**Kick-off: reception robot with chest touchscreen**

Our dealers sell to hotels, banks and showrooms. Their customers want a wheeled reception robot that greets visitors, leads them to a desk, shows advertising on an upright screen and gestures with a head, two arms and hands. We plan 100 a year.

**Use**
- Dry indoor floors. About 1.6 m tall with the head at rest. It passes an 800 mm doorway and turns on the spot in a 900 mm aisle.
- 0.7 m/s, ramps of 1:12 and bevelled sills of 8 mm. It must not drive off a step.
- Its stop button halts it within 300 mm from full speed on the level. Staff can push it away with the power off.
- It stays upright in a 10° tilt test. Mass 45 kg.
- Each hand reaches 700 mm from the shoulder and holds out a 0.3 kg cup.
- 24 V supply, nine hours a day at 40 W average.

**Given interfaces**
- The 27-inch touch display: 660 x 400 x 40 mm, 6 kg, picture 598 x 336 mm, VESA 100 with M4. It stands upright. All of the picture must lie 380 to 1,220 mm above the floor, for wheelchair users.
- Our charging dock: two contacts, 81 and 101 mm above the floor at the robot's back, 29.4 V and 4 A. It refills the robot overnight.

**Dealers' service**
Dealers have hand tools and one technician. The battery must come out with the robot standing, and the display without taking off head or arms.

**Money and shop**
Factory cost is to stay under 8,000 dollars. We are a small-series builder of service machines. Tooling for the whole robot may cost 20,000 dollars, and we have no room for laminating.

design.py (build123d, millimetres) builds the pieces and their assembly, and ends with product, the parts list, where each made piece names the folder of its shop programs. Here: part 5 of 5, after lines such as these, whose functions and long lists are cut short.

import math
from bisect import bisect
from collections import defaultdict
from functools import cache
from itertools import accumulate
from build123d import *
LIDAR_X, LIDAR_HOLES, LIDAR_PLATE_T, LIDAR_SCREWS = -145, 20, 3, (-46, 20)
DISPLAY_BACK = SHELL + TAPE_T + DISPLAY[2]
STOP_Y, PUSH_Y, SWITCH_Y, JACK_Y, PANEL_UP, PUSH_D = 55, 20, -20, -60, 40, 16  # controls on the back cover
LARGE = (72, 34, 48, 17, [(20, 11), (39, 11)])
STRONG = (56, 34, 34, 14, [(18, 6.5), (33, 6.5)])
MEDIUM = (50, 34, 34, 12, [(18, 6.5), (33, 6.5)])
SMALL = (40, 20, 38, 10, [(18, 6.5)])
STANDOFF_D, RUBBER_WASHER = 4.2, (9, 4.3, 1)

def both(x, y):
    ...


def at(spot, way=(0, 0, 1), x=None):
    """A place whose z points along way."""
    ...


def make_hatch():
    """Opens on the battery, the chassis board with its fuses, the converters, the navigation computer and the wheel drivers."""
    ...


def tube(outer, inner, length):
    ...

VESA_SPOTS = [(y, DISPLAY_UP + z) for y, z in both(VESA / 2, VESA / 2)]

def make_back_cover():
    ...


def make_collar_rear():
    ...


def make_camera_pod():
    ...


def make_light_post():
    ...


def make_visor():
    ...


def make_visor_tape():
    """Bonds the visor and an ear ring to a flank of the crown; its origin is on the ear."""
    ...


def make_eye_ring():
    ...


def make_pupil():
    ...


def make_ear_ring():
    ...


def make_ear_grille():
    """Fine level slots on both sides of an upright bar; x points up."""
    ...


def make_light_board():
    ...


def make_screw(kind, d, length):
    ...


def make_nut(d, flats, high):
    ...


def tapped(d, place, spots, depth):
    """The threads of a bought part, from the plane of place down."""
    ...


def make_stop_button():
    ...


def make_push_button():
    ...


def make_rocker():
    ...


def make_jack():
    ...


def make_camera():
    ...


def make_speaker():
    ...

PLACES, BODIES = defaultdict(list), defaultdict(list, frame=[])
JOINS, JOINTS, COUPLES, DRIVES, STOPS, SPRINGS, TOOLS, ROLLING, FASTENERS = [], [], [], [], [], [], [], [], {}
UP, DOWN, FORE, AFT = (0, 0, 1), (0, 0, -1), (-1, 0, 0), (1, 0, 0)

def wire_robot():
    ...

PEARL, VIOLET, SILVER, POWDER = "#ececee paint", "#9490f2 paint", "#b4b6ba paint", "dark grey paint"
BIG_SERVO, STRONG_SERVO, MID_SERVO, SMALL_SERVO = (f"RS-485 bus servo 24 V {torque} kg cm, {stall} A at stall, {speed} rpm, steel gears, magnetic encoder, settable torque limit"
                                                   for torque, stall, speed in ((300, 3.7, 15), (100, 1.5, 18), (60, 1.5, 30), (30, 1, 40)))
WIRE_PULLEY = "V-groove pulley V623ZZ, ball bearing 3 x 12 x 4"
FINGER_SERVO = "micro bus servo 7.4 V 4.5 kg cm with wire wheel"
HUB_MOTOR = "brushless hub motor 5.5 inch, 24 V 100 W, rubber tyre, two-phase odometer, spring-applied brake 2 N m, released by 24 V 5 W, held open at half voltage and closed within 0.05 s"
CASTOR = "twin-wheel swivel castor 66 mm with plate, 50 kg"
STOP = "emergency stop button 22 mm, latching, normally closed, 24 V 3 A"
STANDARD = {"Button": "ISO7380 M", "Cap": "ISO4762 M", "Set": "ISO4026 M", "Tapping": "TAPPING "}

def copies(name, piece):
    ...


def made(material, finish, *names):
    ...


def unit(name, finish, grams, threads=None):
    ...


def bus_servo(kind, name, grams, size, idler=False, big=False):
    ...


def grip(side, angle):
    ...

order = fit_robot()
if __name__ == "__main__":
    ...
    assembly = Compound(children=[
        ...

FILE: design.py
        *copies("Camera pod", make_camera_pod()),  # Camera pod
        *copies("Camera", make_camera()),  # Camera
        *copies("Tapping screw 2.9x9.5", make_screw("Tapping", 2.9, 9.5)),  # Tapping screw 2.9x9.5
        *copies("Visor", make_visor()),  # Visor
        *copies("Visor tape", make_visor_tape()),  # Visor tape
        *copies("Eye ring", make_eye_ring()),  # Eye ring
        *copies("Pupil", make_pupil()),  # Pupil
        *copies("Ear ring", make_ear_ring()),  # Ear ring
        *copies("Ear grille", make_ear_grille()),  # Ear grille
        *copies("Speaker", make_speaker()),  # Speaker
        *copies("Light post", make_light_post()),  # Light post
        *copies("Light board", make_light_board()),  # Light board
        *copies("Tapping screw 2.2x6.5", make_screw("Tapping", 2.2, 6.5)),  # Tapping screw 2.2x6.5
        *copies("Cap screw M4x12", make_screw("Cap", 4, 12)),  # Cap screw M4x12
        *copies("Back cover", make_back_cover()),  # Back cover
        *copies("Collar rear", make_collar_rear()),  # Collar rear
        *copies("Stop button", make_stop_button()),  # Stop button
        *copies("Stop button nut", make_nut(22, 26, 4)),  # Stop button nut
        *copies("Push button", make_push_button()),  # Push button
        *copies("Push button nut", make_nut(PUSH_D, 19, 2.5)),  # Push button nut
        *copies("Power switch", make_rocker()),  # Power switch
        *copies("Charge socket", make_jack()),  # Charge socket
        *copies("Socket nut", make_nut(8, 13, 4)),  # Socket nut
        *copies("Hatch", make_hatch()),  # Hatch
        *copies("Rubber washer", tube(*RUBBER_WASHER)),  # Rubber washer
        *copies("Button screw M4x12", make_screw("Button", 4, 12)),  # Button screw M4x12
    ])

    product = {
        "name": "Reception robot with chest touchscreen",
        "yearly": 100,
        "pieces": {
            **made("ABS", PEARL, "Base ring", "Lower skirt", "Upper skirt left", "Upper skirt right", "Skirt foot", "Slot floor", "Slot ceiling", "Yoke front",
                   "Screen back", "Host cover", "Back cover", "Hatch", "Cheek left", "Cheek right", "Head top", "Head bottom"),
            **made("ABS", "black plastic", "Slot wall"),
            **made("ABS", "white plastic", "Skirt post", "Ring spacer", "Yoke post", "Head deck", "Head spacer", "Head post", "Light post", "Front rib", "Rear rib", "Trunk plate"),
            **made("acrylic", "#8f8cf0 plastic", "Base band"),
            **made("acrylic", "black plastic", "Visor", "Pupil"),
            **made("acrylic", "#30d8f0 plastic", "Eye ring", "Ear ring"),
            **made("PA12", PEARL, "Camera pod", "Upper arm outer", "Upper arm inner", "Shoulder hood", "Elbow cover", "Forearm outer left", "Forearm inner left",
                   "Forearm outer right", "Forearm inner right", "Hand back left", "Hand back right", "Palm left", "Palm right", "Finger tip", "Thumb tip"),
            **made("PA12", VIOLET, "Arm band", "Collar front", "Collar rear"),
            **made("PA12", SILVER, "Neck sleeve", "Knuckle", "Thumb knuckle left", "Thumb knuckle right", "Finger link", "Thumb link"),
            **made("PA12", "black plastic", "Dock block", "Hatch post left", "Hatch post right", "Cheek lug", "Scanner seat"),
            **made("mild steel S235", POWDER, "Chassis plate", "Deck", "Upright", "Column tie", "Electrics panel", "Column cap"),
            **made("steel DC01", "zinc steel", "Battery tray", "Battery strap"),
            **made("structural steel S355", "zinc steel", "Elbow fork left", "Elbow fork right"),
            **made("aluminium 5052-H32", "aluminium", "Screen carrier", "Lidar plate", "Neck fork", "Upper link left", "Upper link right", "Forearm link left",
                   "Forearm link right", "Head bracket", "Ear grille", "Shoulder beam", "Beam end", "Beam rib", "Cover bracket"),
            **made("aluminium 5052-H32", "black anodised aluminium", "Wrist fork"),
            **made("aluminium 6061-T6", "aluminium", "Axle carrier", "Shoulder fork", "Hollow shaft", "Deck spacer", "Bearing housing", "Twist housing", "Twist spigot",
                   "Gear plate", "Pinion bridge", "Spring cap"),
            **made("steel C45", "blackened steel", "Gear wheel", "Pinion"),
            **made("hardened shaft steel", "steel", "Guide rod"),
            **made("spring steel", "spring steel", "Wheel spring", "Finger spring"),
            **made("brass C260", "nickel", "Dock contact"),
            **made("foam", "black foam", "Screen tape", "Visor tape", "Battery pad"),
            **made("FR4", "green plastic", "Chassis board", "Upper board", "Light board"),
            **bus_servo("Swing", BIG_SERVO, 210, LARGE, big=True),
            **bus_servo("Spread", BIG_SERVO, 210, LARGE, True, True),
            **bus_servo("Turn", MID_SERVO, 92, MEDIUM, big=True),
            **bus_servo("Twist", STRONG_SERVO, 108, STRONG),
            **bus_servo("Elbow", STRONG_SERVO, 108, STRONG, True),
            **bus_servo("Nod", MID_SERVO, 92, MEDIUM, True),
            **bus_servo("Forearm", SMALL_SERVO, 56, SMALL),
            **bus_servo("Wrist", SMALL_SERVO, 56, SMALL, True),
            "Finger servo": unit(FINGER_SERVO, "black plastic", 18),
            "Wire wheel": unit(FINGER_SERVO, "aluminium", 2),
            "Wire guide": unit("polished ceramic wire guide 3.2 x 1 x 8, both mouths flared R4", "white ceramic", 0.2),
            "Pulley hub": unit(WIRE_PULLEY, "steel", 0.6),
            "Pulley": unit(WIRE_PULLEY, "steel", 1.8),
            "Hub motor stator": unit(HUB_MOTOR, "steel", 1200),
            "Hub motor wheel": unit(HUB_MOTOR, "black rubber", 900),
            "Castor plate": unit(CASTOR, "zinc steel", 70),
            "Castor fork": unit(CASTOR, "black plastic", 70),
            "Castor wheel": unit(CASTOR, "#282828 plastic", 80),
            "Bush": unit("linear ball bushing LM12LUU, 12 x 21 x 57, sealed", "steel", 80),
            "Battery": unit("lithium-ion battery 24 V 20 Ah (7 x 4 cells 21700 of 5 Ah and 15 A, 504 Wh), 45 A, 180 x 110 x 70, with protection board, thermistor and lifting loop", "#2060c0 plastic", 2500),
            "Wheel driver": unit("brushless motor driver 24 V 10 A, RS-485, Hall and odometer inputs", "black anodised aluminium", 140),
            "Servo converter": unit("DC-DC stabiliser 18-36 V to 24 V 15 A, current limited, potted", "aluminium", 450),
            "Hand hub": unit("servo bus hub with converter 24 V to 7.4 V 5 A and five outlets, each fused 1.5 A", "black plastic", 12),
            "Logic converter": unit("DC-DC converter 18-36 V to 12 V 8 A, potted", "aluminium", 270),
            "Navigation computer": unit("fanless navigation computer 12 V 6 W", "black anodised aluminium", 280),
            "Host computer": unit("Android host board, four cores 1.8 GHz, 2 GB, WLAN, audio amplifier, 12 V 5 W", "green plastic", 130),
            "Display": unit("27-inch touch display 1920 x 1080, 660 x 400, VESA 100, dimmable, 12 V 18 W", "#0c2650 plastic", 6000, tapped(4, Pos(0, 0, DISPLAY_BACK), VESA_SPOTS, 10)),
            "Lidar": unit("lidar 25 m, 270 degrees, 12 V 3 W", "black plastic", 130, tapped(3, at((0, 0, 0), DOWN), both(LIDAR_HOLES, LIDAR_HOLES), 7)),
            "Sonar": unit("ultrasonic sensor 2 m, M16 x 1, 5 V", "grey plastic", 8, [{"male": True, "d": 16, "pitch": 1, "from": [0, 0, 0], "to": [0, 0, -16]}]),
            "Drop sensor": unit("infrared floor sensor 20 to 150 mm, 5 V", "black plastic", 4),
            "Floor scanner": unit("time-of-flight sensor, 8 x 8 zones over 45 x 45 degrees, 2 m, 15 Hz, serial, 5 V", "black plastic", 4),
            "Dock sensor": unit("infrared dock beacon receiver and proximity sensor 8 mm, 5 V", "black plastic", 2),
            "Camera": unit("USB stereo camera module, two lenses, 2 megapixels, 80 degrees high, 5 V", "black plastic", 25),
            "Speaker": unit("speaker 40 mm 4 ohm 3 W", "black plastic", 28),
            "Microphone": unit("electret microphone 9.7 mm", "aluminium", 1),
            "Presence sensor": unit("24 GHz presence sensor module, 5 V", "black plastic", 4),
            "Head hub": unit("USB hub with audio codec, amplifier 2 x 3 W and sensor input, 5 V", "black plastic", 15),
            "Stop button": unit(STOP, "red plastic", 35, [{"male": True, "d": 22, "pitch": 1, "from": [0, 0, 0], "to": [0, 0, -14]}]),
            "Stop button nut": unit("panel nut M22 x 1", "black plastic", 3, [{"male": False, "d": 22, "pitch": 1, "from": [0, 0, 0], "to": [0, 0, 4]}]),
            "Push button": unit("momentary push button 16 mm, normally open, 36 V 2 A", "stainless steel", 10, [{"male": True, "d": 16, "pitch": 1, "from": [0, 0, 0], "to": [0, 0, -14]}]),
            "Push button nut": unit("thin panel nut M16 x 1", "nickel", 2, [{"male": False, "d": 16, "pitch": 1, "from": [0, 0, 0], "to": [0, 0, 2.5]}]),
            "Power switch": {"bought": "SWITCH rocker"},
            "Charge socket": {"bought": "JACK 5.5x2.1"},
            "Socket nut": {"bought": "ISO4035 M8x1"},
            "Bearing 6805 outer": {"bought": "BEARING 6805"},
            "Bearing 6805 inner": {"bought": "BEARING 6805"},
            "Bearing 6804 outer": {"bought": "BEARING 6804"},
            "Bearing 6804 inner": {"bought": "BEARING 6804"},
            "Bearing 6000 outer": {"bought": "BEARING 6000"},
            "Bearing 6000 inner": {"bought": "BEARING 6000"},
            "Pinion pin": {"bought": "ISO2338 10x18"},
            "Wave washer": unit("wave spring washer 25.2 x 28.5, 1.8 high when free, 60 N at 1", "spring steel", 0.4),
            "Knuckle pin": unit("knurled hinge pin for plastics 2 x 18, stainless steel", "stainless steel", 0.45),
            "Dowel": {"bought": "ISO2338 3x12"},
            "Stop pin": unit("hardened dowel pin ISO 8734, 3 m6 x 10", "steel", 0.55),
            "Sonar nut": unit("panel nut M16 x 1", "black plastic", 1, [{"male": False, "d": 16, "pitch": 1, "from": [0, 0, 0], "to": [0, 0, 3]}]),
            "Chassis grommet": unit("rubber grommet for a 20 mm hole in 8 mm plate", "black rubber", 2),
            "Harness grommet": unit("rubber grommet for a 38 mm hole in 4 mm sheet", "black rubber", 3),
            "Rubber washer": unit("rubber washer 4.3 x 9 x 1", "white rubber", 0.1),
            "Wrist grommet": unit("rubber grommet for a 7 mm hole in 3 mm sheet", "black rubber", 0.2),
            "Shaft liner": unit("nylon tube 12 x 11, cut to length", "white plastic", 2),
            "Clinch nut M3": {"bought": "CLINCH M3"},
            "Clinch nut M4": {"bought": "CLINCH M4"},
            "Clinch nut M5": {"bought": "CLINCH M5"},
            "Insert M3": {"bought": "INSERT M3x4"},
            "Insert M4": {"bought": "INSERT M4x8"},
            "Standoff M3x8": {"bought": "STANDOFF M3x8"},
            **{name: {"bought": f"{STANDARD[kind]}{d}x{length}"} for name, (kind, d, length) in FASTENERS.items()},
        },
        "bodies": BODIES,
        # Screws into metal take medium thread locker, and pins pressed into metal retaining compound. "glue" is solvent cement between ABS and acrylic,
        # epoxy on nylon and round the wire guides, retaining compound round the ball bushings and the pinions' bearings, and adhesive tape at the foam pieces
        # and under speakers, microphone, sensors, hubs and finger servos. Yoke and head posts are bonded while screwed to a beam or a head deck, which is their jig.
        # "press" also stands for inserts that are melted in, for the inner rings of the 6804 and 6805, a push fit by hand, and for the power switch, which
        # snaps in by its own catches
        "joins": JOINS,
        # The driven ranges are the controller's limits; it also keeps the hands off skirt and screen, which they can reach. It ramps the wheels at
        # 0.5 m/s2, drives with the arms down, and lets an arm close on the body by its own weight only, so that the armpit doesn't pinch.
        # Turned by hand, the head meets its stop at 65 degrees and each twist joint of the arms at 95, before their leads are wound up or pinched.
        # Nod and turn are limited together by NOD_LIMITS, which keeps 16 mm under the chin, and the nod servo is set to 1 N m, 11 N at the collar.
        # It runs at 0.7 m/s only while both scanners find level floor 450 mm ahead of the castors: 0.15 s of delay and the brakes take 330 mm.
        # Without that, and in reverse, it creeps at 0.15 m/s and stops in 35 mm; the drop sensors lead the castors by 47 mm in front and 72 mm behind.
        # The scanners also see feet and bags, and the stereo camera, with the head straight and nodded 10 degrees, table tops from 0.8 m ahead of the screen.
        # A wheel that stalls or spins cuts the drives. It takes 1:12 ramps, bevelled sills of 10 mm and square edges of 6 mm, and turns back at more.
        "joints": JOINTS,
        "stops": STOPS,
        # One wire closes all knuckles of a finger, so they settle on what it grips; the ratios are those of a free finger, about
        "couples": COUPLES,
        "springs": SPRINGS,
        # A servo's rating is a third of its stall torque. Its peak is the stall torque, or the limit that is set for it: 180 kg cm in the shoulders
        # and 60 kg cm at arm twist and elbow. The gears of swing and turn give 1.5 times as much, less a tenth.
        "drives": DRIVES,
        "tools": TOOLS,
        # Rails: battery 24 V (29.4 V when full) 45 A and its thermistor, to the chassis board, which has three fused branches.
        # 20 A and a 30 A stop relay: both wheel drivers (10 A each), which feed the hub motors and read their Hall sensors and odometers.
        # 20 A and a second stop relay: the servo converter (24 V 15 A, 17 A in), and by a 2.5 mm2 cable the upper board.
        # 5 A and the power switch: the board's 3.3 V for its controller and 5 V 1 A for four sonars, four drop sensors, two floor scanners and the dock
        # sensor; the logic converter (12 V 8 A) for display, host and navigation computer, which feeds the lidar; and, through the stop button, both
        # relay coils, each with its own transistor, and both wheel brakes (0.2 A each to open, then held at half duty; their leads join the motor cables
        # at the drivers). So the button, the switch or a floor sensor cuts the drives and lets the brakes close: they stop the robot from 0.7 m/s in
        # 255 mm, with the 0.05 s that they take to close, and hold it on a 1:12 ramp. The arms sink on their gears. A parked robot closes its brakes, and a resting one opens its relays.
        # The push button on the back opens both brakes while it is held, so that the robot is wheeled by hand. It is fed from the 5 A fuse, ahead of
        # switch and stop button; the controller shuts down with a tenth of the charge left, which keeps it alive.
        # The upper board drives the RS-485 bus of the 24 servos, each with its own driver and encoder. Each lead has its own blade fuse, a Micro-Fit
        # plug and 2 x 0.5 mm2 beside the bus pair: swing 5 A, spread 5 A, turn 3 A, nod 3 A, and 7.5 A down each arm, from the twist servo by elbow,
        # forearm and wrist to the hand hub (6.7 A with all stalled), which makes 7.4 V for its five finger servos. The controller holds the sum to 15 A.
        # A 2 A fuse of their own feeds that controller's 3.3 V and the 12 V of the four light boards, which it switches.
        # Both RS-485 buses, to the servos and to the wheel drivers, have SM712 arrays at their plugs against static discharge, and bias resistors
        # that hold their idle level.
        # The host reaches camera, microphone, speakers and presence sensor by USB (5 V 1.5 A), through the head hub.
        # Dock contacts (a 29.4 V 4 A charger) and charge socket (2 A) have a diode each, 10 A and 5 A, so they are dead to the touch. They reach the battery
        # through a transistor switch and a 7.5 A blade fuse. Either wakes the controller, which closes the switch while the thermistor reads 0 to 45 C.
        # The dock fills the battery in about 6.5 h with the robot asleep, and in 9 h with it awake.
        # Leads are threaded through shafts and grommets with their contacts crimped on, and these then click into their housings.
        # The plugs on the cables, and the straps that hold them to the column's ties, are left off
        "cables": wire_robot(),
        "rolls": {"along": FORE, "wheels": ROLLING},
        "order": order,
        "show": [
            {"move": {"roll": 250, "head turn": 30}, "seconds": 1.2},
            {"move": {"head turn": 0, "head nod": 12, "right shoulder swing": 40, "right elbow": 25}, "seconds": 1.1},
            {"move": {"head nod": 0, **grip("right", 45), "left shoulder swing": 70, "left shoulder spread": 35, "left elbow": 45}, "seconds": 1.4},
            {"move": {"left arm twist": 30, "left forearm twist": 70, "left wrist": -25, "right wrist": 15, "right arm twist": 15, "right shoulder spread": 15, "right forearm twist": -20}, "seconds": 1},
            {"move": {"left arm twist": -25, "left wrist": 25, "head turn": -30, **grip("left", 40), **grip("right", 0)}, "seconds": 1},
            {"move": {**{joint["joint"]: 0 for joint in DRIVES if not joint["joint"].endswith("wheel")}}, "seconds": 1.6},
        ],
        # A working day takes 38 W: 28 for computers, lidar and a display that is dimmed while nobody is near, 2.5 for boards, sensors and lights, 4 for
        # servos that are live a quarter of the time, and 4 for driving a seventh of it. Nine tenths of the battery give that for 11.9 h, and for 9.5 h when it has aged by a fifth.
        "spec": {"grams": 45000, "size": [None, None, 1600], "volts": 24, "watts": 40, "run_hours": 9},
    }
